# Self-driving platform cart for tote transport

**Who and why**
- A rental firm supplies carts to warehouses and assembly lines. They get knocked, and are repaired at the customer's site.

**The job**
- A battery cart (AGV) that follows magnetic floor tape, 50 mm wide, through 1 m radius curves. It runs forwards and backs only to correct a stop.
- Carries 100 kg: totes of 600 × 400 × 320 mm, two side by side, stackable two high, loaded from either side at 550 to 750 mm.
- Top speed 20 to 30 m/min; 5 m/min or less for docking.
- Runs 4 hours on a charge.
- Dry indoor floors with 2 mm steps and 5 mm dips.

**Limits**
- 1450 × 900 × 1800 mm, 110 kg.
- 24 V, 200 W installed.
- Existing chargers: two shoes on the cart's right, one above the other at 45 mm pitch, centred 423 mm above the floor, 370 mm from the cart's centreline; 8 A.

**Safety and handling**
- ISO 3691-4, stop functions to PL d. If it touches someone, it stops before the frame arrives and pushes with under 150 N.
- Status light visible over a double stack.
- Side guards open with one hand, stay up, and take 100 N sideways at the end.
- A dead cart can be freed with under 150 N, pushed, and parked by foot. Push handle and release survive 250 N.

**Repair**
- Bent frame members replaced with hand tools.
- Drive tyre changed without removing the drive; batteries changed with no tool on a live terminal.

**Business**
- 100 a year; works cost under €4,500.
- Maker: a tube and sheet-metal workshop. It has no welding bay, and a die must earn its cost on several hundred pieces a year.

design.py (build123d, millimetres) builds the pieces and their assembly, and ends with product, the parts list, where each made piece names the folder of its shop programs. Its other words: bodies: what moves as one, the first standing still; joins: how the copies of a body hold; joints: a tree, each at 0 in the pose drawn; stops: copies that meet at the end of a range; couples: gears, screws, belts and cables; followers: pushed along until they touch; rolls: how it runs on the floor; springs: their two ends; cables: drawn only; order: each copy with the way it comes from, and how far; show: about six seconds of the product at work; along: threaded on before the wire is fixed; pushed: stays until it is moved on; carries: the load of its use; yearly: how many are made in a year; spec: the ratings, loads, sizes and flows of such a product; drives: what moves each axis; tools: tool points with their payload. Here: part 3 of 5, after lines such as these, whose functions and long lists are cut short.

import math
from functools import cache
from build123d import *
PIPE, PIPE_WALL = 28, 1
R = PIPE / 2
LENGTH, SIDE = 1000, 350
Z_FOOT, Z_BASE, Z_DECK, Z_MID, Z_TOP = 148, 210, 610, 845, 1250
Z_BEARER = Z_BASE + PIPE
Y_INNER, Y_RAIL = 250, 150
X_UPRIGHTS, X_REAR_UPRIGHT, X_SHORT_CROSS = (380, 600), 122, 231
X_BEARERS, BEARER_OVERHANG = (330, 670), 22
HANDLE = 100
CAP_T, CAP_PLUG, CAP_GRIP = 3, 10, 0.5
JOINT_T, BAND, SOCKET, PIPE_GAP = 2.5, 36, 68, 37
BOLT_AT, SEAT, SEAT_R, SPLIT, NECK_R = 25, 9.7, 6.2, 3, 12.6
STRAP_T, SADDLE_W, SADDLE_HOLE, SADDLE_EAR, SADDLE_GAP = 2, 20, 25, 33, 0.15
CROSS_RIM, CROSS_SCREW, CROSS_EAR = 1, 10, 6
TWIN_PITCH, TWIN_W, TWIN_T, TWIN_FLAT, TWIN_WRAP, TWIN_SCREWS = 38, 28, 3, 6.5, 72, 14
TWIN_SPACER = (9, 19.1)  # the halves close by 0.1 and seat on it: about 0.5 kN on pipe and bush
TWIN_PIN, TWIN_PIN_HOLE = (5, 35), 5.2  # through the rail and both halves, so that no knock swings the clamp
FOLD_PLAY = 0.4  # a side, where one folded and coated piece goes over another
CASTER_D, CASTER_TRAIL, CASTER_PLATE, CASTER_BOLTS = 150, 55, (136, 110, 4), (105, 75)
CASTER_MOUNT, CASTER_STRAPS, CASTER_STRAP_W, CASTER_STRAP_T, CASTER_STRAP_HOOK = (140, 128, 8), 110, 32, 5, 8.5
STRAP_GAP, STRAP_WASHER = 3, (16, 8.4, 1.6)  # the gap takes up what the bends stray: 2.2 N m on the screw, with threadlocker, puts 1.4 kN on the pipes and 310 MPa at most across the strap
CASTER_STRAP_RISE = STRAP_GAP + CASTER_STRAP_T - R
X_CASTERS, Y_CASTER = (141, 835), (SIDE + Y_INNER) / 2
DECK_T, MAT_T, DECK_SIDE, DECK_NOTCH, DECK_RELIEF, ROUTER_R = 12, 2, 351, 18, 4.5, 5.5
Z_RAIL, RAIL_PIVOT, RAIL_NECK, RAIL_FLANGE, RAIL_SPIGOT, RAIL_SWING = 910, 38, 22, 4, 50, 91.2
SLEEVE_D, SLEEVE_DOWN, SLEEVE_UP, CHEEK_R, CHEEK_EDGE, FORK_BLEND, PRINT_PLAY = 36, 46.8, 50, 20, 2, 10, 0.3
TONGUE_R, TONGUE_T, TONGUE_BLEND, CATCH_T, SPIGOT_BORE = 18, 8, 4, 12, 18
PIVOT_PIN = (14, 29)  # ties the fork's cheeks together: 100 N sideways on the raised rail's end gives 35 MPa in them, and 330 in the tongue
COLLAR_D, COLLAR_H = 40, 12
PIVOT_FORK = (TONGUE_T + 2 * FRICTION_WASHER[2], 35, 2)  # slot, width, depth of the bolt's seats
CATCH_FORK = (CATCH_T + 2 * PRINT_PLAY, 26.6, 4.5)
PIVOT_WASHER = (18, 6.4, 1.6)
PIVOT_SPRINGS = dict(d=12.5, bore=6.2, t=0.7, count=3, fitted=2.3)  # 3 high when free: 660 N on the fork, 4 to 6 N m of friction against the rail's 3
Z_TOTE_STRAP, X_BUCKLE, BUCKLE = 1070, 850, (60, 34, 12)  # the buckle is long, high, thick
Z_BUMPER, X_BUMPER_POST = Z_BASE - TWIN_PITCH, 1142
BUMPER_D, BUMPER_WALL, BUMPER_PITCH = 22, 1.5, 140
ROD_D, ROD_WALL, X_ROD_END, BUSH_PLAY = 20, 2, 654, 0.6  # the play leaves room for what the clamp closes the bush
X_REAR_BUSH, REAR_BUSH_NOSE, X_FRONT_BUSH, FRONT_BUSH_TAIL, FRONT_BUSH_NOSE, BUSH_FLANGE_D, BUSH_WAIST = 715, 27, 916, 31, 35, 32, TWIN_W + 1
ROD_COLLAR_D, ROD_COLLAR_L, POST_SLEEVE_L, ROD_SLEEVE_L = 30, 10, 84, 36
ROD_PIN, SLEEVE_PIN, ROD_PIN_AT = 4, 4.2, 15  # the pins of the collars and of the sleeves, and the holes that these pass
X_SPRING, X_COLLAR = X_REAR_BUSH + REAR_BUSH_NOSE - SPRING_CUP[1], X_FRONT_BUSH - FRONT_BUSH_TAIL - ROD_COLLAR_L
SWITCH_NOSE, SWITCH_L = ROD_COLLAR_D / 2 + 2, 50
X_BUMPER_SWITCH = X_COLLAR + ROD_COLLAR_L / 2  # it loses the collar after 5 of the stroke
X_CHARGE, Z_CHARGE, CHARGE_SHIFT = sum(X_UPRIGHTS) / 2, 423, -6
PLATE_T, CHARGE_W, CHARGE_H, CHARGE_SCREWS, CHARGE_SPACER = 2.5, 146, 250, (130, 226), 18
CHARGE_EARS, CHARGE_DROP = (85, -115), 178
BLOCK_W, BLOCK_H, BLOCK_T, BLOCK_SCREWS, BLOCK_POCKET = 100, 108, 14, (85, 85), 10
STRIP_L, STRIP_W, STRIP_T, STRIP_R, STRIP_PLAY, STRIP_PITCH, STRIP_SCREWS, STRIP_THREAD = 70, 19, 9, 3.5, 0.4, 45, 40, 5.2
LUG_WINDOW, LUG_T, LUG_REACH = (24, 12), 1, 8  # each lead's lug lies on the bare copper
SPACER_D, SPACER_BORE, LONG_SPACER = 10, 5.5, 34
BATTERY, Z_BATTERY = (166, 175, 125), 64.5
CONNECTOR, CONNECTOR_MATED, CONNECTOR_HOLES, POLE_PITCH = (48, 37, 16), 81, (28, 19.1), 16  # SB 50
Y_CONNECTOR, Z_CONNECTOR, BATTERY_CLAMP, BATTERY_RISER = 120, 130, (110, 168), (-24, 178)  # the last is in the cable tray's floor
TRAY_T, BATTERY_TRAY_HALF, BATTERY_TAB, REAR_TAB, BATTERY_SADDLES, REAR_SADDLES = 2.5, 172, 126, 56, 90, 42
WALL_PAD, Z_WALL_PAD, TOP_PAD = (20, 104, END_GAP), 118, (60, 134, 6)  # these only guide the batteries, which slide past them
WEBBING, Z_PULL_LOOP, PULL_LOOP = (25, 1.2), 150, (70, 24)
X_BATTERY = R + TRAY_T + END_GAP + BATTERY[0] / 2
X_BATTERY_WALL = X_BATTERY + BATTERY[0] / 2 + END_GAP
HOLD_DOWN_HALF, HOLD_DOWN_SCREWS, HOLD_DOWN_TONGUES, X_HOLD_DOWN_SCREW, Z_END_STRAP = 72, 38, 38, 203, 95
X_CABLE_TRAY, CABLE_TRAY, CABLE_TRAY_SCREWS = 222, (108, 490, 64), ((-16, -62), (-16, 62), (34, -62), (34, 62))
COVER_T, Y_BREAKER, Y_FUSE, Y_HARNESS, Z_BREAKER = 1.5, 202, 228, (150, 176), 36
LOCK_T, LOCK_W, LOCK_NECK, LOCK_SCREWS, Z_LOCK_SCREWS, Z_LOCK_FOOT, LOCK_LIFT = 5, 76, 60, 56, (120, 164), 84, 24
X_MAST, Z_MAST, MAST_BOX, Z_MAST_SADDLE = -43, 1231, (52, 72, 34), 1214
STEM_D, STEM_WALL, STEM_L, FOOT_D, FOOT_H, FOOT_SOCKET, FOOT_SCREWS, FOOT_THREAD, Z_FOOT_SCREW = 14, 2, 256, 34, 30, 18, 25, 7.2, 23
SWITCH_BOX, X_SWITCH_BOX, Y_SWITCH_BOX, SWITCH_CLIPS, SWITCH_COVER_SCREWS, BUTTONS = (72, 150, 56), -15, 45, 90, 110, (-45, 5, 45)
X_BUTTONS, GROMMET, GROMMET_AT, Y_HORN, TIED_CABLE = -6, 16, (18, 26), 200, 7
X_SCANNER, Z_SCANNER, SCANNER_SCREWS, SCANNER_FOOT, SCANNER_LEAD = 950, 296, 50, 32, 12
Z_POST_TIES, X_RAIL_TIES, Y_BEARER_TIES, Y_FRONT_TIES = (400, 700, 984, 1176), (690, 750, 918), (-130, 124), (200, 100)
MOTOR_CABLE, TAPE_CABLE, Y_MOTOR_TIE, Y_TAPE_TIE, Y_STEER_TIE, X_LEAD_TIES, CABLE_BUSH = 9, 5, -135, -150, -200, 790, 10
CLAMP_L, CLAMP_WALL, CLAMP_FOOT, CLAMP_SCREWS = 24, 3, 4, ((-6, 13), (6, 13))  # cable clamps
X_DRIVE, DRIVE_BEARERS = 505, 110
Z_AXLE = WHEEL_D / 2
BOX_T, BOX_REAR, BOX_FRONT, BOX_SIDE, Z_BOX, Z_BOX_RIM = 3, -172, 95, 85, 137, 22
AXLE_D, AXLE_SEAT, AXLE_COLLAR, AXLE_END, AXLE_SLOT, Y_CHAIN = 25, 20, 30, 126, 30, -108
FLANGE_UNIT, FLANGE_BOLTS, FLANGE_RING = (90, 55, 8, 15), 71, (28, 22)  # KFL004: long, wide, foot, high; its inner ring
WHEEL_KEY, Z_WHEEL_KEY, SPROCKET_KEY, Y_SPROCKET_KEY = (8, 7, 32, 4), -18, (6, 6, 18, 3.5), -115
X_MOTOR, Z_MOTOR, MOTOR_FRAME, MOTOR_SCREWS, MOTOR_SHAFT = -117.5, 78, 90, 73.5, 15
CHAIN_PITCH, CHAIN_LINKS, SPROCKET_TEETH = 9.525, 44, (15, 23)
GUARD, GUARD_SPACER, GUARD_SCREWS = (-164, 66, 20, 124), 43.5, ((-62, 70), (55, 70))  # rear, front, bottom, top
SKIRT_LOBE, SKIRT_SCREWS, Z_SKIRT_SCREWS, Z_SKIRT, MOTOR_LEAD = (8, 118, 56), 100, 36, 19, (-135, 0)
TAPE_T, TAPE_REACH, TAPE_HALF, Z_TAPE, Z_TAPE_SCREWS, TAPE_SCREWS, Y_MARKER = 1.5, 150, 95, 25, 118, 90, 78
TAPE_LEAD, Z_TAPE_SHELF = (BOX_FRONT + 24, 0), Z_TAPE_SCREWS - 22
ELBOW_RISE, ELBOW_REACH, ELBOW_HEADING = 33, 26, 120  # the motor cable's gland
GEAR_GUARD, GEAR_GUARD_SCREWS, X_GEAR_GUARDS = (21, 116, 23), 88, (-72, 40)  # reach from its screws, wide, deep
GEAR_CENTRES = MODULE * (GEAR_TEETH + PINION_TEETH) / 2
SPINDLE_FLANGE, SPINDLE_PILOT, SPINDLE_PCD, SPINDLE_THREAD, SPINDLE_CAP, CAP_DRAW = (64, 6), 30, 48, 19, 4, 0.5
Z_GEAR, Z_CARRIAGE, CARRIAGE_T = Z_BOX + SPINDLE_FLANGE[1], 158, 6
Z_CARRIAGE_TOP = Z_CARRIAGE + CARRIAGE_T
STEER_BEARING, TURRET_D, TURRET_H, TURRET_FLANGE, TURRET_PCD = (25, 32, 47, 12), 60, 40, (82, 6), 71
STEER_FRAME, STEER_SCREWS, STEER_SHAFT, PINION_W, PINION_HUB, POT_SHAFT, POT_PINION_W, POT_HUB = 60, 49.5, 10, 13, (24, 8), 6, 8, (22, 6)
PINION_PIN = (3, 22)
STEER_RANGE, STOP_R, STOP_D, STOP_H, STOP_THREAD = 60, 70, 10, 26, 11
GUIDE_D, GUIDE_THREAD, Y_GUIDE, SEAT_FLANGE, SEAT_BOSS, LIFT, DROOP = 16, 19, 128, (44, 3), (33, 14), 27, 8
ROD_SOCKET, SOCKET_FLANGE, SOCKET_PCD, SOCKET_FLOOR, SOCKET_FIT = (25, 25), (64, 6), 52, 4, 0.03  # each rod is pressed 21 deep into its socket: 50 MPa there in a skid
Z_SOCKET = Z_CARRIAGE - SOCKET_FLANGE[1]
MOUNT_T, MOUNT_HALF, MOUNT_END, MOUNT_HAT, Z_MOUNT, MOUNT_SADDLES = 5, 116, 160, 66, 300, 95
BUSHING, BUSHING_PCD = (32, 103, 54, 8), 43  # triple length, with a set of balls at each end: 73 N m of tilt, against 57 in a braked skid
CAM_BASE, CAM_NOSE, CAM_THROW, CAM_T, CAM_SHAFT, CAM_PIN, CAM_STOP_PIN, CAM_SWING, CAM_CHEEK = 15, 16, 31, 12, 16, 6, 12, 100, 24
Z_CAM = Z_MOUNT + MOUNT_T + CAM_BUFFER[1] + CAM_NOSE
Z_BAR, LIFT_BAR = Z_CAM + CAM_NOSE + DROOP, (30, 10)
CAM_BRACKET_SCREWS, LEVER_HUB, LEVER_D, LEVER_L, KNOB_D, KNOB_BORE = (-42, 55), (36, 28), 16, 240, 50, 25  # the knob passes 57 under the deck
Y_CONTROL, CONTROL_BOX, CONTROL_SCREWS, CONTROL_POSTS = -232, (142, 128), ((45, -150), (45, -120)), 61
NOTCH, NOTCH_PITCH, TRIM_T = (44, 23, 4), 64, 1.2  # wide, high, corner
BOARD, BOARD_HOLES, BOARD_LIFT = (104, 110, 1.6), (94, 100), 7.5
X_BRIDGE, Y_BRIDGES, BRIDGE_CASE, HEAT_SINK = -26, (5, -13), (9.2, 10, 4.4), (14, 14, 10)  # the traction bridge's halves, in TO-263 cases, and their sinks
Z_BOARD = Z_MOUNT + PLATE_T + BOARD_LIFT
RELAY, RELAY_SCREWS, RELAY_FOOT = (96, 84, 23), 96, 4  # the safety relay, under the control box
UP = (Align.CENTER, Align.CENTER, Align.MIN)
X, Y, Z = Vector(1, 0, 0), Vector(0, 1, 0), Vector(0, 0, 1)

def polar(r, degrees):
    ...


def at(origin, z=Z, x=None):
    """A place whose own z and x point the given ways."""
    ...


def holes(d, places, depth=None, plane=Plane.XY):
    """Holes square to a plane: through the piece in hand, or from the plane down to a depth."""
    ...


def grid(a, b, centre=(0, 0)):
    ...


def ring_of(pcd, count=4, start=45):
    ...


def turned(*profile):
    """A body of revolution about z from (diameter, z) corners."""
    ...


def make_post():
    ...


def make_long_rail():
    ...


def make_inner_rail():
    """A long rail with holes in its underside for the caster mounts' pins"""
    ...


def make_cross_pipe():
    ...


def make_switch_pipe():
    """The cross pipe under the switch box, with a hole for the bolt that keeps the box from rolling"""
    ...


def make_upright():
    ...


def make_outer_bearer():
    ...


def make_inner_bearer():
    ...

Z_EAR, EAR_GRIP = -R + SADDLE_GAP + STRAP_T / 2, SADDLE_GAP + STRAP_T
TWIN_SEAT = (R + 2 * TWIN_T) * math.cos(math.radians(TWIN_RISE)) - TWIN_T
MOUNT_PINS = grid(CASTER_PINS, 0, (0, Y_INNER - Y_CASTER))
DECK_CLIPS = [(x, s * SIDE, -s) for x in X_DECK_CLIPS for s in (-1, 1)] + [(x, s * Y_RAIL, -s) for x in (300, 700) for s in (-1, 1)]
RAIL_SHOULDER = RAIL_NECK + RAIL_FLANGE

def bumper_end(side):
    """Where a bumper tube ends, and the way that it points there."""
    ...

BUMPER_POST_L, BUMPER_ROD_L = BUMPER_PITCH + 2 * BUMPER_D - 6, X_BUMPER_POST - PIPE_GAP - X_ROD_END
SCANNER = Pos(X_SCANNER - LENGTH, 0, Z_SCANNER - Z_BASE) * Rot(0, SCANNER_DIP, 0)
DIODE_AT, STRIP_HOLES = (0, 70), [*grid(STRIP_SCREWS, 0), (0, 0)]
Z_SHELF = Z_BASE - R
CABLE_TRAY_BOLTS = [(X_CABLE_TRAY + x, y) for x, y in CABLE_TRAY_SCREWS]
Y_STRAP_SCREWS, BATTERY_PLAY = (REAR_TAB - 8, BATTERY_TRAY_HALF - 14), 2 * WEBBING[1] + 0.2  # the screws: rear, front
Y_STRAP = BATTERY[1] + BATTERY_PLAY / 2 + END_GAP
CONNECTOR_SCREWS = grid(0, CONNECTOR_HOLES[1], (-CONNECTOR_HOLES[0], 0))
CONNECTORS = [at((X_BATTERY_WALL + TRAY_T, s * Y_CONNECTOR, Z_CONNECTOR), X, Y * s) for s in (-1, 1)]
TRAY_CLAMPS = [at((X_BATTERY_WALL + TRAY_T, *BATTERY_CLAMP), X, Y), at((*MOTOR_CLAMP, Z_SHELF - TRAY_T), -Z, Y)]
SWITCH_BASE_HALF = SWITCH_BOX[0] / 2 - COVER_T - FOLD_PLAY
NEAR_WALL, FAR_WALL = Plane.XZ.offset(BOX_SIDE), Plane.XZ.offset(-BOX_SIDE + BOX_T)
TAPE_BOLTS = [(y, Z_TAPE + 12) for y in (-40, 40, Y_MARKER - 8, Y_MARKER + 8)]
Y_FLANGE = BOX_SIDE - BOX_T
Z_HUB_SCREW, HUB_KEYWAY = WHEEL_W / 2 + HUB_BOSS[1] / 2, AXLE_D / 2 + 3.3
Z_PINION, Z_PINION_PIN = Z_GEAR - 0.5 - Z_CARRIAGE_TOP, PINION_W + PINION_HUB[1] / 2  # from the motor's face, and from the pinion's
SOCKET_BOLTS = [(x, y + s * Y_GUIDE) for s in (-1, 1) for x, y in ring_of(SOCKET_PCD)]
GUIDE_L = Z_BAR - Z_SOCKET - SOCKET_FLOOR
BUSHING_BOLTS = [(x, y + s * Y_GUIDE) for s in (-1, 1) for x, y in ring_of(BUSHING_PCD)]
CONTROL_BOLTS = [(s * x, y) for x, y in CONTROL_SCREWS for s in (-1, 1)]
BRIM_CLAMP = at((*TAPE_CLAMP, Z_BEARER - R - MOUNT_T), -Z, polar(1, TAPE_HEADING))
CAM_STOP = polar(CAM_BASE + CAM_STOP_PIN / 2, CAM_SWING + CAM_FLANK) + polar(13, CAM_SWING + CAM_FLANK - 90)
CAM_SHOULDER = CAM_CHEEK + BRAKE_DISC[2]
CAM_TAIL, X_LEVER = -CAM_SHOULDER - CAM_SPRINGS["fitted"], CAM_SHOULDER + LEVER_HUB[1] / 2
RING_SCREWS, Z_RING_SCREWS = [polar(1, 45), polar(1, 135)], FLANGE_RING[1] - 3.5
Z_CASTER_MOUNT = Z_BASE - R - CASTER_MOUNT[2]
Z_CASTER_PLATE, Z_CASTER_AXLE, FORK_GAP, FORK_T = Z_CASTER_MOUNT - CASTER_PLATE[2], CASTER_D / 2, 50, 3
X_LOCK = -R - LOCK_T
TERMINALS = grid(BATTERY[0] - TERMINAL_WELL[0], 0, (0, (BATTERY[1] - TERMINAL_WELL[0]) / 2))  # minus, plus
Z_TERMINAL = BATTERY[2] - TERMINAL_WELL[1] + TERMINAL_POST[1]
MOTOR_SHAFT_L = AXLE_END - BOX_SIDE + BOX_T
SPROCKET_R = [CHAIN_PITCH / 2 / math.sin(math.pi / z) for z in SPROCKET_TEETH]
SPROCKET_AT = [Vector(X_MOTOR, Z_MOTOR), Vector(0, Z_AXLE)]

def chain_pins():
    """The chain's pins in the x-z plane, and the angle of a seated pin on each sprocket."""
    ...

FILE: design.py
def make_sprocket(k):
    """ISO 606 06B, with the keyway and set screw on +x."""
    teeth, r, bore = SPROCKET_TEETH[k], SPROCKET_R[k], (MOTOR_SHAFT, AXLE_SEAT)[k]
    key, hub = (5, 6)[k], (34, 46)[k]
    with BuildPart() as p:
        with BuildSketch():
            Circle(r + 2.6)
            with PolarLocations(r, teeth, start_angle=chain_pins()[1][k]):
                Circle(3.25, mode=Mode.SUBTRACT)
                Polygon((-1.5, -2.88), (4, -5.2), (4, 5.2), (-1.5, 2.88), align=None, mode=Mode.SUBTRACT)
        extrude(amount=2.6, both=True)
        Cylinder(hub / 2, AXLE_END + Y_CHAIN, align=UP)
        holes(bore, [(0, 0)])
        Box(bore / 2 + (2.3, 2.8)[k], key, 60, align=(Align.MIN, Align.CENTER, Align.CENTER), mode=Mode.SUBTRACT)
        holes(5, [(0, 11)], hub / 2, Plane.YZ.offset(hub / 2))
    return p.part


def make_tie(cable):
    """Round a pipe, and a cable that lies on its +x side."""
    with BuildPart() as p:
        for grow, mode in ((1.2, Mode.ADD), (0.02, Mode.SUBTRACT)):
            lean, centre = math.degrees(math.acos((R - cable / 2) / (R + cable / 2))), Vector(R + cable / 2, 0)
            with BuildSketch():
                Circle(R + grow)
                with Locations(centre):
                    Circle(cable / 2 + grow)
                Polygon(polar(R + grow, -lean), centre + polar(cable / 2 + grow, -lean), centre + polar(cable / 2 + grow, lean), polar(R + grow, lean), align=None)
            extrude(amount=2.3, both=True, mode=mode)
    return p.part


def make_grommet(wall):
    return turned((12, -2), (GROMMET - 1, -2), (GROMMET + 1.4, 0), (GROMMET, 0), (GROMMET, wall), (GROMMET + 2, wall), (GROMMET + 2, wall + 2), (12, wall + 2))


# ---------------------------------------------------------------- where each copy stands, and how it gets there
# Screws without a lock or jam nut, the set screws and the lift lever go in with threadlocker, which isn't listed as a join
places, bodies, joins, order = {}, {"frame": []}, [], []
benches = [order]


def copy(piece, place, body="frame"):
    places.setdefault(piece, []).append(place)
    name = f"{piece}-{len(places[piece])}"
    bodies.setdefault(body, []).append(name)
    return name


def step(names, way=None, travel=40, **how):
    benches[-1].append({"put": list(names), **({"from": list(Vector(way).normalized()), "travel": travel} if way is not None else {}), **how})


def put(piece, place, way=None, travel=40, body="frame", **how):
    step([name := copy(piece, place, body)], way, travel, **how)
    return name


def begin_group():
    benches.append([])


def end_group(name, way=None, travel=40, **how):
    steps = benches.pop()
    benches[-1].append({"group": name, "steps": steps})
    step(["@" + name], way, travel, **how)


def join(how, piece, *others):
    joins.extend([piece, other, how] for other in others)


def screws(piece, base, spots, z=0, body="frame", flip=False, clear=3, grip=None):
    """Screws at these spots of a place's x-y plane, their heads on its +z side (or flipped), at height z. With a grip, lock nuts that far behind the heads."""
    heads = [base * Pos(x, y, z) * (Rot(180, 0, 0) if flip else Location()) for x, y in spots]
    (thread_size, _, length), way = piece.split()[-1].partition("x"), Plane(heads[0]).z_dir
    step([copy(piece, head, body) for head in heads], way, float(length) + clear)
    if grip:
        step([copy(f"Lock nut {thread_size}", head * Pos(0, 0, -grip) * Rot(180, 0, 0), body) for head in heads], -way, float(length) - grip + 2)


def clinch(piece, sheet, base, spots, z=0, body="frame", flip=False):
    """Self-clinching nuts, pressed into a sheet from the +z side of a place (or flipped)."""
    seats = [base * Pos(x, y, z) * (Rot(180, 0, 0) if flip else Location()) for x, y in spots]
    step(nuts := [copy(piece, seat, body) for seat in seats], Plane(seats[0]).z_dir, 6)
    join("press", sheet, *nuts)


def set_screw(piece, tip, outward, body="frame"):
    length = float(piece.rpartition("x")[2])
    return put(piece, Location(Plane(Vector(tip) + outward * length, z_dir=outward)), outward, length + 6, body)


def pipe(piece, start, way, source=Z, travel=60):
    return put(piece, at(start, way), source, travel)


def cap(tube_name, end, outward, piece="Pipe cap", body="frame"):
    join("press", put(piece, at(end, outward), outward, CAP_PLUG + 5, body), tube_name)


def joint_bolt(centre, head, body="frame"):
    put("Socket screw M6x30", at(centre + head * (SEAT + JOINT_T), head), head, 35, body)
    put("Nut M6", at(centre - head * (SEAT + JOINT_T), -head), -head, 8, body)


def tee(centre, branch, head, through, ending, body="frame"):
    """Two halves clamp the end of one pipe to another that runs through."""
    for piece, side in (("Tee tapped half", -head), ("Tee half", head)):
        join("clamp", put(piece, at(centre, side, branch), side, 22, body), through, ending)
    joint_bolt(Vector(centre) + branch * BOLT_AT, head, body)


def corner(centre, a, b, post, pipe_a, pipe_b):
    inward = (a + b).normalized()
    place = at(centre, -inward, (a - b).normalized())
    join("clamp", put("Corner inner", place, inward, 30), post, pipe_a, pipe_b)
    join("clamp", put("Corner outer", place, -inward, 40), post, pipe_a, pipe_b)
    for along, across in ((a, b), (b, a)):
        joint_bolt(Vector(centre) + along * BOLT_AT, -across)


def cross_joint(piece, d, contact, normal, along, first, second, body="frame"):
    """Two saddles squeeze two crossing pipes together; the one on the normal's side runs along this way."""
    halves = [at(Vector(contact) + normal * (d / 2), normal, along.cross(normal)), at(Vector(contact) - normal * (d / 2), -normal, -along)]
    for half in halves:
        join("clamp", put(piece, half, Plane(half).z_dir, d + 5, body), first, second)
    for half in halves:
        screws("Socket screw M5x12", half, [(d / 2 + CROSS_SCREW,) * 2], SADDLE_GAP + STRAP_T - d / 2, body, grip=2 * EAR_GRIP)


def saddle(centre, away, across, sheet=None, from_behind=False):
    """A saddle over a pipe, on the side away from its plate. A thick plate is tapped; a sheet of this thickness takes lock nuts."""
    put("Pipe saddle", place := at(centre, away, across), away, 34)
    spots = grid(2 * SADDLE_HOLE, 0)
    if from_behind:
        screws("Button screw M5x12", place, spots, -R - sheet, flip=True, grip=EAR_GRIP + sheet)
    else:
        screws("Button screw M5x12" if sheet else "Button screw M5x8", place, spots, EAR_GRIP - R, clear=32, grip=sheet and EAR_GRIP + sheet)


def clip(centre, away, across, sheet=None):
    """On a sheet of this thickness, or on the deck board."""
    put("Pipe clip", place := at(centre, away, across), away, 35)
    screws("Button screw M5x12" if sheet else "Tapping screw 4.2x13", place, [(-SADDLE_HOLE, 0)], EAR_GRIP - R, clear=32, grip=sheet and EAR_GRIP + sheet)


def grommet(spot, outward, wall, piece="Grommet", body="frame"):
    join("snap", put(piece, at(spot, outward), outward, 10, body), wall)


def cable_clamp(piece, place):
    put(piece, place, Plane(place).z_dir, 20)
    screws("Button screw M4x8", place, CLAMP_SCREWS, CLAMP_FOOT)


def gland(piece, nut, place, wall):
    """Through a level wall of the motor box."""
    put(piece, place, Z, 20, "motor box")
    put(nut, place * Pos(0, 0, -wall) * Rot(180, 0, 0), -Z, 12, "motor box")


SIDES, ENDS = (-1, 1), ((0, X), (LENGTH, -X))
posts, rails, crosses, inner_rails, low_rails, bumper_stops = {}, {}, {}, {}, {}, {}


def build_ring(z):
    """The four pipes between the posts at one height, and their corner joints."""
    for s in SIDES:
        rails[z, s] = pipe("Long rail", (PIPE_GAP, s * SIDE, z), X)
    for x, _ in ENDS:
        crosses[z, x] = pipe("Cross pipe", (x, PIPE_GAP - SIDE, z), Y)
    for x, inward in ENDS:
        for s in SIDES:
            corner((x, s * SIDE, z), inward, Y * -s, posts[x, s], rails[z, s], crosses[z, x])


def build_base():
    for x, _ in ENDS:
        for s in SIDES:
            posts[x, s] = pipe("Post", (x, s * SIDE, Z_FOOT), Z)
    build_ring(Z_BASE)
    for s in SIDES:
        inner_rails[s] = pipe("Inner rail", (PIPE_GAP, s * Y_INNER, Z_BASE), X)
        for x, inward in ENDS:
            tee((x, s * Y_INNER, Z_BASE), inward, Z, crosses[Z_BASE, x], inner_rails[s])
    crosses["short"] = pipe("Short cross", (X_SHORT_CROSS, PIPE_GAP - Y_INNER, Z_BASE), Y)
    for s in SIDES:
        tee((X_SHORT_CROSS, s * Y_INNER, Z_BASE), Y * -s, -Z, inner_rails[s], crosses["short"])
        low_rails["rear", s] = pipe("Battery rail", (PIPE_GAP, s * Y_RAIL, Z_BASE), X)
        tee((0, s * Y_RAIL, Z_BASE), X, Z, crosses[Z_BASE, 0], low_rails["rear", s])
        tee((X_SHORT_CROSS, s * Y_RAIL, Z_BASE), -X, -Z, crosses["short"], low_rails["rear", s])
        end = Vector(X_BEARERS[1] - BEARER_OVERHANG, s * Y_RAIL, Z_BASE)
        low_rails["front", s] = pipe("Front rail", end, X)
        tee((LENGTH, s * Y_RAIL, Z_BASE), -X, Z, crosses[Z_BASE, LENGTH], low_rails["front", s])
        bumper_stops[s] = f"Tee tapped half-{len(places['Tee tapped half'])}"
        cap(low_rails["front", s], end, -X)
    outer, inner = [(s * SIDE, rails[Z_BASE, s]) for s in SIDES], [(s * Y_INNER, inner_rails[s]) for s in SIDES]
    front = [(s * Y_RAIL, low_rails["front", s]) for s in SIDES]
    for piece, x, under in (("Outer bearer", X_BEARERS[0], outer), ("Outer bearer", X_BEARERS[1], outer + front), *(("Inner bearer", X_DRIVE + s * DRIVE_BEARERS, inner) for s in SIDES)):
        half = under[1][0] + BEARER_OVERHANG
        crosses[x] = pipe(piece, (x, -half, Z_BEARER), Y)
        for y, rail in under:
            cross_joint("Cross saddle", PIPE, (x, y, Z_BASE + R), Z, Y, crosses[x], rail)
        for s in SIDES:
            cap(crosses[x], (x, s * half, Z_BEARER), Y * s)


def build_deck_frame():
    feet = [(x, s * SIDE) for x in X_UPRIGHTS for s in SIDES] + [(X_REAR_UPRIGHT, s * Y_RAIL) for s in SIDES]
    for x, y in feet:
        s = 1 if y > 0 else -1
        posts[x, y] = pipe("Upright", (x, y, Z_BASE + PIPE_GAP), Z)
        tee((x, y, Z_BASE), Z, Y * s, rails[Z_BASE, s] if abs(y) == SIDE else low_rails["rear", s], posts[x, y])
    build_ring(Z_DECK)
    for s in SIDES:
        rails["deck", s] = pipe("Long rail", (PIPE_GAP, s * Y_RAIL, Z_DECK), X)
        for x, inward in ENDS:
            tee((x, s * Y_RAIL, Z_DECK), inward, -Z, crosses[Z_DECK, x], rails["deck", s])
    for x, y in feet:
        s = 1 if y > 0 else -1
        tee((x, y, Z_DECK), -Z, Y * s, rails[Z_DECK if abs(y) == SIDE else "deck", s], posts[x, y])


ALONG = Location(Plane.YZ)  # for screws that point along the cart


def build_battery_bay():
    put("Lock bracket", Location(), -X, 60)
    saddle((0, 0, Z_BASE), X, Z)
    begin_group()
    tray = put("Battery tray", Location())
    for (x, inward), y in zip(((R + TRAY_T, X), (X_BATTERY_WALL, -X)), Y_STRAP_SCREWS):
        clinch("Clinch nut M5", tray, ALONG, grid(2 * y, 0, (0, Z_END_STRAP)), x, flip=inward.X < 0)
        join("glue", put("Wall pad", at((x, 0, Z_WALL_PAD), inward, Z), inward, 20), tray)
    for connector, clamp in zip(CONNECTORS, TRAY_CLAMPS):
        clinch("Clinch nut M3", tray, connector, CONNECTOR_SCREWS, -TRAY_T, flip=True)
        clinch("Clinch nut M4", tray, clamp, CLAMP_SCREWS, -TRAY_T, flip=True)
        step([copy("Battery socket", connector), copy("Battery plug", connector)], X, 20)
        screws("Pan screw M3x20", connector, CONNECTOR_SCREWS, CONNECTOR[2])
    end_group("battery tray", -Z, 240)
    for s in SIDES:
        saddle((0, s * REAR_SADDLES, Z_BASE), -X, Z, TRAY_T, from_behind=True)
        saddle((X_SHORT_CROSS, s * BATTERY_SADDLES, Z_BASE), Z, X, TRAY_T)
    screws("Button screw M5x8", ALONG, grid(40, 0, (0, Z_LOCK_FOOT)), R + TRAY_T)
    step([copy("Lock body", Location()), copy("Lock foot", Location(), "lock foot"), copy("Lock pad", Location(), "lock foot")], -X, 60)
    screws("Button screw M5x8", ALONG, [(s * LOCK_SCREWS / 2, z) for s in SIDES for z in Z_LOCK_SCREWS], X_LOCK - 3, flip=True)
    begin_group()
    plate = put("Hold down", Pos(0, 0, Z_SHELF))
    join("glue", put("Top pad", Pos(X_BATTERY, 0, Z_SHELF - TOP_PAD[2]), -Z, 10), plate)
    end_group("hold-down", path=[[3, 0, 0], [0, 0, 30], [6, 0, 0], [0, 0, 50]])
    screws("Button screw M5x12", Location(), grid(0, 2 * HOLD_DOWN_SCREWS, (X_HOLD_DOWN_SCREW, 0)), Z_SHELF + TRAY_T, grip=2 * TRAY_T)
    for clamp in TRAY_CLAMPS:
        cable_clamp("Cable clamp 9", clamp)


def build_batteries():
    """Each gets its fuse, boot and leads on the bench, and goes in last, from behind and then inward.
    To change one: pull its plug, take off its strap (two screws), and draw it out by its loop."""
    near, far = Y_STRAP_SCREWS
    for s, side in zip(SIDES, ("right", "left")):
        middle = Vector(X_BATTERY, s * (BATTERY[1] + BATTERY_PLAY) / 2, 0)
        begin_group()
        battery = put("Battery", place := at(middle + Z * Z_BATTERY, Z, X * s))
        for piece, spot in zip(("Terminal boot", "Terminal fuse"), TERMINALS):
            put(piece, place * Pos(*spot, Z_TERMINAL), Z, 30)
        join("tie", put("Pull loop", at(middle + Z * Z_PULL_LOOP, Z * s, X), in_place="tied"), battery)
        end_group(f"{side} battery", path=[[0, s * (REAR_TAB + 1.5), 0], [-330, 0, 0]])
        begin_group()
        strap = put("Battery strap", at((0, 0, Z_END_STRAP), Z * s, X))
        join("glue", put("End pad", at((X_BATTERY, s * Y_STRAP, Z_END_STRAP), Y * -s), Y * -s, 10), strap)
        end_group(f"{side} battery strap", path=[[0, s * 32, 0], [-330, 0, 0]])
        screws("Button screw M5x8", ALONG, [(s * near, Z_END_STRAP)], R - TRAY_T - 2 * FOLD_PLAY, flip=True)
        screws("Button screw M5x8", ALONG, [(s * far, Z_END_STRAP)], X_BATTERY_WALL + 2 * TRAY_T)


def build_cable_tray():
    step([copy("Long spacer", Pos(x, y, Z_SHELF)) for x, y in CABLE_TRAY_BOLTS], Z, 50)
    begin_group()
    tray = put("Cable tray", Pos(X_CABLE_TRAY, 0, Z_CABLE_TRAY))
    for piece, y in (("Breaker", Y_BREAKER), ("Fuse holder", Y_FUSE)):
        put(piece, at((X_TRAY_WALL + COVER_T, y, Z_TRAY_HOLES), -X), X, 20)
        put("Thin nut M12", at((X_TRAY_WALL, y, Z_TRAY_HOLES), -X), -X, 20)
    grommet(RISER, Z, tray)
    for y in Y_HARNESS:
        grommet((X_TRAY_WALL + CABLE_TRAY[0] - COVER_T, y, Z_TRAY_HOLES), X, tray)
    end_group("cable tray", Z, 80)
    screws("Socket screw M5x45", Location(), CABLE_TRAY_BOLTS, Z_CABLE_TRAY + COVER_T, grip=COVER_T + LONG_SPACER + TRAY_T)


def build_casters():
    for x, end in zip(X_CASTERS, ("rear", "front")):
        for s, side in zip(SIDES, ("right", "left")):
            place, name, under = Pos(x, s * Y_CASTER, 0), f"{end} {side}", (rails[Z_BASE, s], inner_rails[s])
            begin_group()
            mount = put("Caster mount", seat := place * at((0, 0, Z_CASTER_MOUNT), Z, X * s))
            step(pins := [copy("Dowel 6x12", seat * Pos(*spot)) for spot in MOUNT_PINS], Z, 15)
            join("press", mount, *pins)
            join("clamp", mount, *under)
            end_group(f"{name} caster mount", -Z, 30)
            for u, _ in grid(CASTER_STRAPS, 0):
                strap = at((x + u, s * Y_CASTER, Z_BASE), Z, Y)
                join("clamp", put("Caster strap", strap, Z, 30), *under)
                put("Washer M8", strap * Pos(0, 0, CASTER_STRAP_RISE), Z, 30)
                screws("Socket screw M8x16", strap, [(0, 0)], CASTER_STRAP_RISE + STRAP_WASHER[2])
            axle = at((x - CASTER_TRAIL * (end == "front"), s * Y_CASTER, Z_CASTER_AXLE), Y)
            if end == "rear":
                parts = [copy("Rigid fork", place), copy("Rigid centre", axle, name + " wheel"), copy("Rigid tyre", axle, name + " wheel")]
            else:
                parts = [copy("Swivel plate", place), copy("Swivel fork", place, name + " fork"), copy("Swivel centre", axle, name + " wheel"), copy("Swivel tyre", axle, name + " wheel")]
            step(parts, -Z, 40)
            screws("Button screw M8x12", place, grid(*CASTER_BOLTS), Z_CASTER_PLATE, flip=True)


DRIVE = Pos(X_DRIVE, 0, 0)
ELBOW, TAPE_GLAND = DRIVE * Pos(*MOTOR_LEAD, Z_BOX) * Rot(0, 0, ELBOW_HEADING), DRIVE * Pos(*TAPE_LEAD, Z_TAPE_SHELF + TAPE_T / 2)
Z_CABLE_TRAY = Z_SHELF + LONG_SPACER
X_TRAY_WALL, Z_TRAY_HOLES = X_CABLE_TRAY - CABLE_TRAY[0] / 2, Z_CABLE_TRAY + Z_BREAKER

RISER = Vector(X_CABLE_TRAY + BATTERY_RISER[0], BATTERY_RISER[1], Z_CABLE_TRAY)


def bearing(size, place, way, inner_body, outer_body):
    names = copy(f"Bearing {size} inner", place, inner_body), copy(f"Bearing {size} outer", place, outer_body)
    step(names, way, 60)
    return names


def build_motor_box():
    box, wheel = "motor box", "drive wheel"
    shell, ends, side = put("Motor box", DRIVE, body=box), DRIVE * ALONG, DRIVE * Location(NEAR_WALL)
    skirt_screws, tape_screws = grid(SKIRT_SCREWS, 0, (0, Z_SKIRT_SCREWS)), grid(TAPE_SCREWS, 0, (0, Z_TAPE_SCREWS))
    clinch("Clinch nut M5", shell, ends, skirt_screws, BOX_REAR + BOX_T, box)
    clinch("Clinch nut M5", shell, ends, skirt_screws + tape_screws, BOX_FRONT - BOX_T, box, flip=True)
    clinch("Clinch nut M5", shell, side, GUARD_SCREWS, -BOX_T, box, flip=True)
    gland("Elbow gland", "Gland nut M16", ELBOW, BOX_T)
    spindle = put("Spindle", DRIVE * Pos(0, 0, Z_BOX), Z, 20, box)
    put("Steering gear", DRIVE * Pos(0, 0, Z_GEAR), Z, 70, box)
    screws("Socket screw M6x20", DRIVE, ring_of(SPINDLE_PCD), Z_BOX - BOX_T, box, flip=True)
    put("Stop pin", DRIVE * Pos(-STOP_R, 0, Z_BOX), Z, 30, box)
    screws("Socket screw M5x12", DRIVE, [(-STOP_R, 0)], Z_BOX - BOX_T, box, flip=True)
    face = DRIVE * at((X_MOTOR, BOX_T - BOX_SIDE, Z_MOTOR), -Y)
    step([copy("Traction motor", face, box), copy("Traction shaft", face, "traction rotor")], path=[[0, MOTOR_SHAFT_L + 1, 0], [0, 0, -120]])
    screws("Socket screw M6x16", face, grid(MOTOR_SCREWS, MOTOR_SCREWS), BOX_T, box)
    centre = Vector(X_DRIVE, 0, Z_AXLE)
    begin_group()
    axle = put("Axle", at(centre, -Y), body=wheel)
    join("press", put("Wheel key", at(centre + (AXLE_D / 2 - WHEEL_KEY[3], -Z_WHEEL_KEY, 0), X), X, 12, wheel), axle)
    begin_group()
    hub = put("Wheel hub", at(centre, Y), body=wheel)
    join("overmould", put("Drive tyre", at(centre, Y), body=wheel, in_place="poured"), hub)  # pressed and vulcanised on the hub
    end_group("drive wheel", Y, 120)
    set_screw("Set screw M6x8", centre + (AXLE_D / 2 - WHEEL_KEY[3] + WHEEL_KEY[1], Z_HUB_SCREW, 0), X, wheel)
    seats = [at(centre + Y * (s * Y_FLANGE), Y * -s, X * -s) for s in SIDES]
    for s, seat in zip(SIDES, seats):
        step([copy("Flange bearing", seat, box), copy("Flange bearing ring", seat, wheel)], Y * s, 75)
    end_group("axle", -Z, 130)
    for seat in seats:
        screws("Socket screw M8x25", seat, grid(FLANGE_BOLTS, 0), -BOX_T, box, flip=True, grip=BOX_T + FLANGE_UNIT[2])
        for way in RING_SCREWS:
            tip = seat * at(way * (AXLE_SEAT / 2 - 0.01) + Z * Z_RING_SCREWS, way, Z)
            set_screw("Set screw M4x4", tip.position, Plane(tip).z_dir, wheel)
    join("press", put("Sprocket key", at(centre + (AXLE_SEAT / 2 - SPROCKET_KEY[3], Y_SPROCKET_KEY, 0), X), X, 12, wheel), axle)
    for piece, spot, key_top, body in zip(("Motor sprocket", "Axle sprocket"), SPROCKET_AT, (MOTOR_SHAFT / 2 + 2, AXLE_SEAT / 2 - SPROCKET_KEY[3] + SPROCKET_KEY[1]), ("traction rotor", wheel)):
        put(piece, DRIVE * at((spot.X, Y_CHAIN, spot.Y), -Y), -Y, 30, body)
        set_screw("Set screw M5x8", (X_DRIVE + spot.X + key_top, Y_CHAIN - 11, spot.Y), X, body)
    put("Chain", DRIVE * at((0, Y_CHAIN, 0), -Y), body=box, in_place="opened")
    step([copy("Guard spacer", side * Pos(*spot), box) for spot in GUARD_SCREWS], -Y, 30)
    put("Chain guard", side, -Y, 60, box)
    screws("Socket screw M5x50", side, GUARD_SCREWS, GUARD_SPACER + COVER_T, box)
    put("Skirt", DRIVE, -Z, 60, box)
    screws("Button screw M5x8", ends, skirt_screws, BOX_REAR - PLATE_T - FOLD_PLAY, box, flip=True)
    screws("Button screw M5x8", ends, skirt_screws, BOX_FRONT + PLATE_T + FOLD_PLAY, box)
    begin_group()
    put("Tape bracket", DRIVE, body=box)
    gland("Tape gland", "Gland nut M12", TAPE_GLAND, TAPE_T)
    put("Tape sensor", DRIVE * Pos(TAPE_REACH, 0, TAPE_BOLTS[0][1]), -X, 20, box)
    put("Marker sensor", DRIVE * Pos(TAPE_REACH, Y_MARKER, TAPE_BOLTS[0][1]), -X, 20, box)
    screws("Button screw M4x8", ends, TAPE_BOLTS, TAPE_REACH + TAPE_T, box)
    end_group("tape sensors", X, 40)
    screws("Button screw M5x8", ends, tape_screws, BOX_FRONT + TAPE_T, box)
    return spindle


def build_carriage(spindle):
    box, carriage = "motor box", "carriage"
    begin_group()
    put("Carriage", DRIVE * Pos(0, 0, Z_CARRIAGE), body=carriage)
    turret = put("Turret", DRIVE * Pos(0, 0, Z_CARRIAGE), Z, 20, carriage)
    screws("Socket screw M5x12", DRIVE, ring_of(TURRET_PCD), Z_CARRIAGE_TOP + TURRET_FLANGE[1], carriage)
    for z, way in ((0, -Z), (TURRET_H - STEER_BEARING[3], Z)):
        if z:
            put("Bearing spacer", DRIVE * Pos(0, 0, Z_CARRIAGE + STEER_BEARING[3]), Z, 35, box)
        inner, outer = bearing(6005, DRIVE * Pos(0, 0, Z_CARRIAGE + z), way, box, carriage)
        join("press", inner, spindle)
        join("press", outer, turret)
    pot, drop = DRIVE * at((0, GEAR_CENTRES, Z_CARRIAGE_TOP), Z, Y), 10.5
    step([copy("Potentiometer", pot, carriage), copy("Pot shaft", pot, "pot rotor")], Z, 30)
    put("Pot pinion", pot * Pos(0, 0, -drop) * Rot(180, 0, 0), -Z, 20, "pot rotor")
    set_screw("Set screw M3x8", (pot * Pos(POT_SHAFT / 2 - 0.5, 0, -drop - POT_PINION_W - POT_HUB[1] / 2)).position, Y, "pot rotor")
    for s, side in zip(SIDES, ("right", "left")):
        begin_group()
        socket = put("Rod socket", foot := DRIVE * Pos(0, s * Y_GUIDE, Z_SOCKET), body=carriage)
        join("press", put("Guide rod", foot * Pos(0, 0, SOCKET_FLOOR), Z, 30, carriage), socket)
        screws("Socket screw M8x20", foot, [(0, 0)], 0, carriage, flip=True)
        end_group(f"{side} guide rod", -Z, GUIDE_L + 5)
    screws("Socket screw M5x12", DRIVE, SOCKET_BOLTS, Z_SOCKET, carriage, flip=True)
    for x, s in zip(X_GEAR_GUARDS, SIDES):
        put("Gear guard", guard := DRIVE * at((x, 0, Z_CARRIAGE_TOP), Z, X * s), X * s, 30, carriage)
        screws("Button screw M4x8", guard, grid(0, GEAR_GUARD_SCREWS), COVER_T, carriage)
    end_group("carriage", Z, 70)  # pressed on by a sleeve on the upper inner ring
    put("Spindle cap", DRIVE * Pos(0, 0, Z_CARRIAGE + TURRET_H), Z, 20, box)
    screws("Socket screw M8x20", DRIVE, [(0, 0)], Z_CARRIAGE + TURRET_H + SPINDLE_CAP, box)
    begin_group()
    motor = DRIVE * at((0, -GEAR_CENTRES, Z_CARRIAGE_TOP), Z, Y)
    step([copy("Steering motor", motor, carriage), copy("Steering shaft", motor, "steering rotor")])
    gear = put("Steering pinion", motor * Pos(0, 0, Z_PINION), -Z, 30, "steering rotor")
    join("press", put("Dowel 3x22", motor * at((-PINION_PIN[1] / 2, 0, Z_PINION + Z_PINION_PIN), X), Y, 30, "steering rotor"), gear)
    end_group("steering motor", Z, 50)
    screws("Socket screw M4x45", motor, grid(STEER_SCREWS, STEER_SCREWS), 40, carriage)
    for s in SIDES:
        put("Spring seat", DRIVE * Pos(0, s * Y_GUIDE, Z_CARRIAGE_TOP), Z, GUIDE_L + 5, carriage)
        put("Drive spring", DRIVE * Pos(0, s * Y_GUIDE, Z_CARRIAGE_TOP + SEAT_FLANGE[1]), Z, GUIDE_L + 5, carriage)


CAM = DRIVE * at((0, 0, Z_CAM), X, Y)


def build_mount():
    begin_group()
    put("Drive mount", DRIVE)
    cable_clamp("Cable clamp 5", DRIVE * BRIM_CLAMP)
    step([copy("Ball bushing", DRIVE * Pos(0, s * Y_GUIDE, Z_MOUNT)) for s in SIDES], Z, BUSHING[1] + 5)
    screws("Socket screw M5x12", DRIVE, BUSHING_BOLTS, Z_MOUNT + BUSHING[3])
    bracket = put("Cam bracket", DRIVE * Pos(0, 0, Z_MOUNT), Z, 20)
    screws("Button screw M5x10", DRIVE, [(0, y) for y in CAM_BRACKET_SCREWS], Z_MOUNT + MOUNT_T)
    join("press", put("Dowel 12x50", CAM * Pos(CAM_STOP.X, CAM_STOP.Y, -25), X, 55), bracket)
    join("glue", put("Cam buffer", DRIVE * at((0, CAM_THROW, Z_MOUNT + MOUNT_T), -Z), Z, 50), bracket)
    cam = put("Lift cam", CAM, Z, 40, "lever")
    put("Brake disc", CAM * Pos(0, 0, CAM_CHEEK), X, 10, "lever")
    put("Cam shaft", CAM, X, 65, "lever")
    join("press", put("Dowel 6x28", DRIVE * Pos(0, 0, Z_CAM - 14), Z, 35, "lever"), cam)
    for piece, z in (("Brake disc", -CAM_CHEEK), ("Cam springs", -CAM_SHOULDER), ("Spindle cap", CAM_TAIL)):
        put(piece, CAM * Pos(0, 0, z) * Rot(180, 0, 0), -X, 15, "lever")
    screws("Socket screw M8x20", CAM, [(0, 0)], CAM_TAIL - SPINDLE_CAP, "lever", flip=True)
    end_group("mount", Z, 150)
    put("Lift bar", DRIVE * Pos(0, 0, Z_BAR), Z, 20, "carriage")
    screws("Socket screw M8x25", DRIVE, grid(0, 2 * Y_GUIDE), Z_BAR + LIFT_BAR[1], "carriage")


def build_drive():
    begin_group()
    build_carriage(build_motor_box())
    build_mount()
    end_group("drive", -Z, 220)
    for x, y in grid(2 * DRIVE_BEARERS, 2 * MOUNT_SADDLES, (X_DRIVE, 0)):
        saddle((x, y, Z_BEARER), Z, X)
    root = Vector(X_DRIVE + X_LEVER, -LEVER_HUB[0] / 2, Z_CAM)
    lever = put("Lift lever", at(root, Y), Y, 45, "lever")
    join("press", put("Knob", at(root + Y * (LEVER_L - KNOB_BORE), Y), Y, 30, "lever"), lever)
    begin_group()
    base, top = put("Control base", DRIVE * Pos(0, 0, Z_MOUNT)), Z_MOUNT + PLATE_T
    for x, y in grid(*BOARD_HOLES, (0, Y_CONTROL)):
        join("press", put("Standoff", DRIVE * Pos(x, y, Z_MOUNT), -Z, 15), base)
    clinch("Clinch nut M5", base, DRIVE, grid(2 * CONTROL_POSTS, 0, (0, Y_CONTROL)), Z_MOUNT, flip=True)
    clinch("Clinch nut M4", base, DRIVE, grid(0, RELAY_SCREWS, (0, Y_CONTROL)), top)
    put("Safety relay", relay := DRIVE * at((0, Y_CONTROL, Z_MOUNT), -Z), -Z, 20)
    screws("Button screw M4x8", relay, grid(0, RELAY_SCREWS), RELAY_FOOT)
    begin_group()
    board = put("Control board", DRIVE * Pos(0, Y_CONTROL, Z_BOARD))
    for y in Y_BRIDGES:
        spot = DRIVE * Pos(X_BRIDGE, Y_CONTROL + y, Z_BOARD + BOARD[2])
        join("solder", half := put("Half bridge", spot, Z, 10), board)
        join("glue", put("Heat sink", spot * Pos(0, 0, BRIDGE_CASE[2]), Z, 20), half)
    end_group("board", Z, 20)
    screws("Pan screw M3x6", DRIVE, grid(*BOARD_HOLES, (0, Y_CONTROL)), Z_BOARD + BOARD[2])
    end_group("controls", path=[[0, -10, 0], [0, 0, 80]])
    screws("Button screw M5x8", DRIVE, CONTROL_BOLTS, top)
    step([copy("Long spacer", DRIVE * Pos(x, y, top)) for x, y in grid(2 * CONTROL_POSTS, 0, (0, Y_CONTROL))], Z, 40)
    begin_group()
    cover = put("Control cover", DRIVE * Pos(0, Y_CONTROL, top))
    for x, y in grid(CONTROL_BOX[0], NOTCH_PITCH):
        join("clamp", put("Edge trim", DRIVE * at((x - COVER_T * (x > 0), Y_CONTROL + y, top), X, Y), -Z, 30), cover)
    end_group("control cover", Z, 50)
    screws("Socket screw M5x40", DRIVE, grid(2 * CONTROL_POSTS, 0, (0, Y_CONTROL)), top + LONG_SPACER + COVER_T)


def build_bumper():
    body, bushes, stems = "bumper", {}, {}
    for s in SIDES:
        step(pins := [copy("Dowel 5x35", at((x, s * Y_RAIL - TWIN_PIN[1] / 2, Z_BASE), Y)) for x in (X_REAR_BUSH, X_FRONT_BUSH)], Y * -s, 40)
        join("press", low_rails["front", s], *pins)
    begin_group()
    for s in SIDES:
        foot = Vector(X_BUMPER_POST, s * Y_RAIL, Z_BUMPER - BUMPER_POST_L / 2)
        stems[s] = put("Bumper post", at(foot, Z, Y), Z, 20, body)
        bushes["post", s] = put("Post sleeve", at((X_BUMPER_POST, s * Y_RAIL, Z_BUMPER - POST_SLEEVE_L / 2), Z, Y), Z, 140, body)
        join("press", bushes["post", s], stems[s])
    for u in SIDES:
        centre = Vector(X_BUMPER_POST + BUMPER_D, 0, Z_BUMPER + u * BUMPER_PITCH / 2)
        bar = put("Bumper tube", at(centre), X, 60, body)
        for s in SIDES:
            end, way = bumper_end(s)
            cap(bar, centre + end, way, "Bumper cap", body)
            cross_joint("Bumper clip", BUMPER_D, centre + (-BUMPER_D / 2, s * Y_RAIL, 0), X, Y, bar, stems[s], body)
            cap(stems[s], (X_BUMPER_POST, s * Y_RAIL, Z_BUMPER + u * BUMPER_POST_L / 2), Z * u, "Bumper cap", body)
    for s in SIDES:
        on_rod = lambda x: at((x, s * Y_RAIL, Z_BUMPER), X, Y * s)
        rod = put("Bumper rod", on_rod(X_ROD_END), -X, 20, body)
        sleeve = put("Rod sleeve", on_rod(X_BUMPER_POST - PIPE_GAP - ROD_SLEEVE_L), -X, BUMPER_ROD_L + 5, body)
        join("press", sleeve, rod)
        step([copy("Dowel 4x26", at((x, s * Y_RAIL - 13, Z_BUMPER), Y), body) for x in (X_BUMPER_POST, X_BUMPER_POST - PIPE_GAP - ROD_PIN_AT)], Y * s, 32)
        tee((X_BUMPER_POST, s * Y_RAIL, Z_BUMPER), -X, Y * s, bushes["post", s], sleeve, body)
        for x, piece, owner in ((X_FRONT_BUSH, "Front bush", "frame"), (X_COLLAR, "Rod collar", body), (X_SPRING, "Bumper spring", "frame"), (X_REAR_BUSH, "Rear bush", "frame")):
            bushes[x, s] = put(piece, on_rod(x), -X, x - X_ROD_END + 150, owner)
            if piece == "Rod collar":
                join("press", put("Dowel 4x26", at((X_BUMPER_SWITCH, s * Y_RAIL - 13, Z_BUMPER), Y), Y * s, 32, body), bushes[x, s])
    end_group("bumper", -Z, 40)
    for s in SIDES:
        for x in (X_REAR_BUSH, X_FRONT_BUSH):
            centre = Vector(x, s * Y_RAIL, Z_BASE - TWIN_PITCH / 2)
            outer, inner = (at(centre, side, Z) for side in (Y * s, Y * -s))
            for half in (outer, inner):
                join("clamp", put("Twin clamp", half, Plane(half).z_dir, 20), low_rails["front", s], bushes[x, s])
                if half is outer:
                    step([copy("Twin spacer", outer * Pos(*spot, TWIN_SEAT - TWIN_T - TWIN_SPACER[1])) for spot in grid(0, TWIN_SCREWS)], Y * -s, 30)
            screw, seat = "Socket screw M5x35", TWIN_SEAT
            if x == X_FRONT_BUSH:
                screw, seat = "Socket screw M5x55", TWIN_SEAT + CHARGE_SPACER + PLATE_T
                step([copy("Short spacer", inner * Pos(*spot, TWIN_SEAT)) for spot in grid(0, TWIN_SCREWS)], Y * -s, 20)
                put("Switch bracket", at(centre - Y * (s * (seat - PLATE_T / 2)), -Y), Y * -s, 20)
            for half, head in ((outer, TWIN_SEAT), (inner, seat)):
                screws(screw, half, [(0, TWIN_SCREWS / 2)], head, clear=20, grip=seat + TWIN_SEAT)
        across = lambda u: at((X_BUMPER_SWITCH, s * (Y_RAIL - u), Z_BUMPER), Y * -s)
        put("Bumper switch", across(SWITCH_NOSE), Y * -s, 35)
        put("Thin nut M12", across(seat), Y * -s, 45)


CHARGE = at((X_CHARGE + CHARGE_SHIFT, R + PLATE_T - SIDE, Z_CHARGE), -Y, X)
CHARGE_FACE = 2 * PLATE_T + CHARGE_SPACER
STRIP_BACK = CHARGE_FACE + BLOCK_T - BLOCK_POCKET


def build_charging_plate():
    put("Charge back", CHARGE, Y, 20)
    for x, s in zip(X_UPRIGHTS, (1, -1)):
        for z in CHARGE_EARS:
            clip((x, -SIDE, Z_CHARGE + z), -Y, X * -s, PLATE_T)
    put("Charge diode", CHARGE * Pos(*DIODE_AT, 0) * Rot(180, 0, 0), Y, 20)
    screws("Socket screw M5x20", CHARGE, [DIODE_AT], -8, flip=True, grip=8 + PLATE_T)
    step([copy("Short spacer", CHARGE * Pos(x, y, PLATE_T)) for x, y in grid(*CHARGE_SCREWS)], -Y, 20)
    begin_group()
    put("Charge plate", CHARGE * Pos(0, 0, CHARGE_FACE - PLATE_T))
    put("Contact block", CHARGE * Pos(0, 0, CHARGE_FACE), -Y, 20)
    screws("Button screw M4x22", CHARGE, grid(*BLOCK_SCREWS), CHARGE_FACE + BLOCK_T, grip=BLOCK_T + PLATE_T)
    step([copy("Contact strip", CHARGE * Pos(x, y, STRIP_BACK) * Rot(180, 0, 0)) for x, y in grid(0, STRIP_PITCH)], -Y, 20)
    screws("Button screw M4x8", CHARGE, grid(STRIP_SCREWS, STRIP_PITCH), CHARGE_FACE, flip=True)
    step([copy("Ring lug", CHARGE * Pos(x, y, STRIP_BACK) * Rot(0, 180, 0)) for x, y in grid(0, STRIP_PITCH)], Y, 20)
    screws("Button screw M4x5", CHARGE, grid(0, STRIP_PITCH), STRIP_BACK - LUG_T, flip=True, clear=12)
    end_group("charging plate", -Y, 30)
    screws("Button screw M5x30", CHARGE, grid(*CHARGE_SCREWS), CHARGE_FACE, grip=CHARGE_FACE)


FRONT = Pos(LENGTH, 0, Z_BASE)


def build_scanner():
    begin_group()
    put("Scanner bracket", FRONT)
    put("Scanner", FRONT * SCANNER, X, 20)
    screws("Button screw M4x8", FRONT * SCANNER * ALONG, grid(SCANNER_SCREWS, 0), -PLATE_T, flip=True)
    end_group("scanner", Z, 30)
    saddle((LENGTH, 0, Z_BASE), -Z, X, PLATE_T)


def build_deck():
    begin_group()
    board = put("Deck board", Pos(0, 0, Z_DECK + R))
    join("glue", put("Deck mat", Pos(0, 0, Z_DECK + R + DECK_T), Z, 10), board)
    end_group("deck", Z, 650)
    for x, y, s in DECK_CLIPS:
        clip((x, y, Z_DECK), -Z, Y * -s)


rail_stops, rail_bolts = {}, {}


def build_hoops():
    for (x, _), piece in zip(ENDS, ("Switch pipe", "Cross pipe")):
        crosses[Z_MID, x] = pipe(piece, (x, PIPE_GAP - SIDE, Z_MID), Y)
    stubs = {}
    for s in SIDES:
        tee((LENGTH, s * SIDE, Z_MID), Y * -s, -X, posts[LENGTH, s], crosses[Z_MID, LENGTH])
        stubs[s] = pipe("Handle stub", (-PIPE_GAP, s * SIDE, Z_MID), -X)
        corner((0, s * SIDE, Z_MID), -X, Y * -s, posts[0, s], stubs[s], crosses[Z_MID, 0])
        cap(stubs[s], (-HANDLE - BAND / 2, s * SIDE, Z_MID), -X)
    handle = pipe("Cross pipe", (-HANDLE, PIPE_GAP - SIDE, Z_MID), Y)
    for s, side in zip(SIDES, ("right", "left")):
        tee((-HANDLE, s * SIDE, Z_MID), Y * -s, -Z, stubs[s], handle)
        for (x, inward), piece in zip(ENDS, ("Pivot fitting", "Catch fitting")):
            join("glue", put(piece, at((x, s * SIDE, Z_RAIL), Z, inward), Z, 420), posts[x, s])
            put("Post collar", at((x, s * SIDE, Z_RAIL + SLEEVE_UP), Z, -inward), Z, 320)
            set_screw("Set screw M3x6", Vector(x, s * SIDE, Z_RAIL + SLEEVE_UP + COLLAR_H / 2) - inward * R, -inward)
        begin_group()
        body, start = f"{side} rail", RAIL_PIVOT + RAIL_SHOULDER
        rail = put("Side rail", at((start, s * SIDE, Z_RAIL), X), body=body)
        tongue = put("Rail pivot", at((RAIL_PIVOT, s * SIDE, Z_RAIL), X, Z), -X, RAIL_SPIGOT + 5, body)
        join("glue", rail, tongue, put("Rail catch", at((LENGTH - RAIL_PIVOT, s * SIDE, Z_RAIL), Z, -X), X, RAIL_SPIGOT + 5, body))
        for face in (Y, -Y):
            join("glue", put("Friction washer", at(Vector(RAIL_PIVOT, s * SIDE, Z_RAIL) + face * (TONGUE_T / 2), face), face, 5, body), tongue)
        end_group(body, Z, 50)
        pivot, catch = at((RAIL_PIVOT, s * SIDE, Z_RAIL), -Y), at((LENGTH - RAIL_PIVOT, s * SIDE, Z_RAIL), Y)
        put("Pivot pin", pivot * Pos(0, 0, -PIVOT_PIN[1] / 2), -Y, 40)
        seat = PIVOT_FORK[1] / 2 - PIVOT_FORK[2]
        for face in (pivot, pivot * Rot(180, 0, 0)):
            put("Washer M6", face * Pos(0, 0, seat), Plane(face).z_dir, 12)
        seat += PIVOT_WASHER[2]
        put("Pivot springs", pivot * Pos(0, 0, seat), -Y, 12)
        screws("Socket screw M6x45", pivot, [(0, 0)], seat + PIVOT_SPRINGS["fitted"], grip=2 * seat + PIVOT_SPRINGS["fitted"])
        seat = CATCH_FORK[1] / 2 - CATCH_FORK[2]
        put("Lock nut M6", catch * Rot(180, 0, 0) * Pos(0, 0, seat), -Y, 12)
        rail_bolts[s] = put("Socket screw M6x25", catch * Pos(0, 0, seat), Y, 35)
    for x, inward in ENDS:
        crosses[Z_TOP, x] = pipe("Cross pipe", (x, PIPE_GAP - SIDE, Z_TOP), Y)
        for s in SIDES:
            tee((x, s * SIDE, Z_TOP), Y * -s, -X, posts[x, s], crosses[Z_TOP, x])
            rail_stops[x, s] = f"Tee tapped half-{len(places['Tee tapped half'])}"
            cap(posts[x, s], (x, s * SIDE, Z_TOP + BAND / 2), Z)


SWITCHES, MAST = Pos(X_SWITCH_BOX, Y_SWITCH_BOX, Z_MID + R), Pos(0, SIDE, Z_MAST)
SWITCH_GROMMET = SWITCHES.position + (GROMMET_AT[0], SWITCH_BOX[1] / 2, GROMMET_AT[1])


def build_switches_and_mast():
    begin_group()
    base, cover_screws = put("Switch base", SWITCHES), grid(SWITCH_COVER_SCREWS, 0, (0, 13))
    for s in SIDES:
        clinch("Clinch nut M4", base, SWITCHES * ALONG, cover_screws, s * (SWITCH_BASE_HALF - STRAP_T), flip=s > 0)
    end_group("switch base", Z, 20)
    for _, y in grid(0, SWITCH_CLIPS):
        clip((0, Y_SWITCH_BOX + y, Z_MID), -Z, X, STRAP_T)
    screws("Socket screw M5x40", SWITCHES, [(-X_SWITCH_BOX, 0)], STRAP_T, clear=30, grip=STRAP_T + PIPE)
    begin_group()
    cover = put("Switch cover", SWITCHES)
    for piece, y in zip(("Stop button", "Start button", "Reset button"), BUTTONS):
        put(piece, SWITCHES * Pos(X_BUTTONS, y, SWITCH_BOX[2]), Z, 40)
        put("Button nut", SWITCHES * at((X_BUTTONS, y, SWITCH_BOX[2] - COVER_T), -Z), -Z, 40)
    grommet(SWITCH_GROMMET - Y * COVER_T, Y, cover)
    end_group("switch cover", Z, 60)
    for s in SIDES:
        screws("Button screw M4x6", SWITCHES * ALONG, cover_screws, s * SWITCH_BOX[0] / 2, flip=s < 0)
    put("Horn", Pos(0, Y_HORN, Z_MID + R), Z, 20)
    saddle((0, Y_HORN, Z_MID), -Z, X)
    begin_group()
    put("Mast bracket", MAST)
    foot = put("Mast foot", MAST * Pos(X_MAST, 0, 0) * Rot(0, 0, 180), Z, 20)
    join("press", put("Cable bush", MAST * Pos(X_MAST, 0, -STRAP_T), -Z, 20), foot)
    screws("Button screw M4x8", MAST, grid(0, FOOT_SCREWS, (X_MAST, 0)), -STRAP_T, flip=True)
    stem = put("Mast stem", MAST * Pos(X_MAST, 0, FOOT_H - FOOT_SOCKET), Z, 25)
    set_screw("Set screw M4x5", (X_MAST - STEM_D / 2, SIDE, Z_MAST + Z_FOOT_SCREW), -X)
    join("glue", put("Lamp", MAST * Pos(X_MAST, 0, FOOT_H - FOOT_SOCKET + STEM_L - 14), Z, 20), stem)
    end_group("mast", -X, 30)
    saddle((0, SIDE, Z_MAST_SADDLE), X, Y, STRAP_T)
    for s in SIDES:
        join("tie", put("Tote strap", at((0, s * SIDE, Z_TOTE_STRAP), Z * s, X), in_place="tied"), posts[0, s], posts[LENGTH, s])


def build_ties():
    ties = [((0, SIDE, z), Z, -X if z > Z_MID else Y, posts[0, 1]) for z in Z_POST_TIES]
    ties += [((x, Y_INNER, Z_BASE), X, -Y, inner_rails[1]) for x in X_RAIL_TIES]
    ties += [((X_DRIVE - DRIVE_BEARERS, y, Z_BEARER), Y, X, crosses[X_DRIVE - DRIVE_BEARERS]) for y in Y_BEARER_TIES]
    ties += [((X_LEAD_TIES, s * Y_RAIL, Z_BASE), X, Z, low_rails["front", s]) for s in SIDES]
    ties += [((X_DRIVE + DRIVE_BEARERS, Y_TAPE_TIE, Z_BEARER), Y, -Z, crosses[X_DRIVE + DRIVE_BEARERS])]
    ties += [((X_DRIVE + DRIVE_BEARERS, Y_STEER_TIE, Z_BEARER), Y, Z, crosses[X_DRIVE + DRIVE_BEARERS])]
    ties += [((LENGTH, y, Z_BASE), Y, Z, crosses[Z_BASE, LENGTH]) for y in Y_FRONT_TIES]
    for spot, along, toward, on in ties:
        join("tie", put("Cable tie", at(spot, along, toward), in_place="tied"), on)
    join("tie", put("Motor cable tie", at((X_BEARERS[0], Y_MOTOR_TIE, Z_BEARER), Y, -Z), in_place="tied"), crosses[X_BEARERS[0]])


build_base()
build_battery_bay()
build_drive()
build_bumper()
build_casters()
build_cable_tray()
build_scanner()
build_deck_frame()
build_charging_plate()
build_deck()
build_hoops()
build_switches_and_mast()
build_batteries()
build_ties()


def copies(name, piece):
    return [place * piece for place in places[name]]


if __name__ == "__main__":
    assembly = Compound(children=[
        *copies("Post", make_post()),  # Post
        *copies("Long rail", make_long_rail()),  # Long rail
        *copies("Inner rail", make_inner_rail()),  # Inner rail
        *copies("Cross pipe", make_cross_pipe()),  # Cross pipe
        *copies("Switch pipe", make_switch_pipe()),  # Switch pipe
        *copies("Upright", make_upright()),  # Upright
        *copies("Outer bearer", make_outer_bearer()),  # Outer bearer
        *copies("Inner bearer", make_inner_bearer()),  # Inner bearer
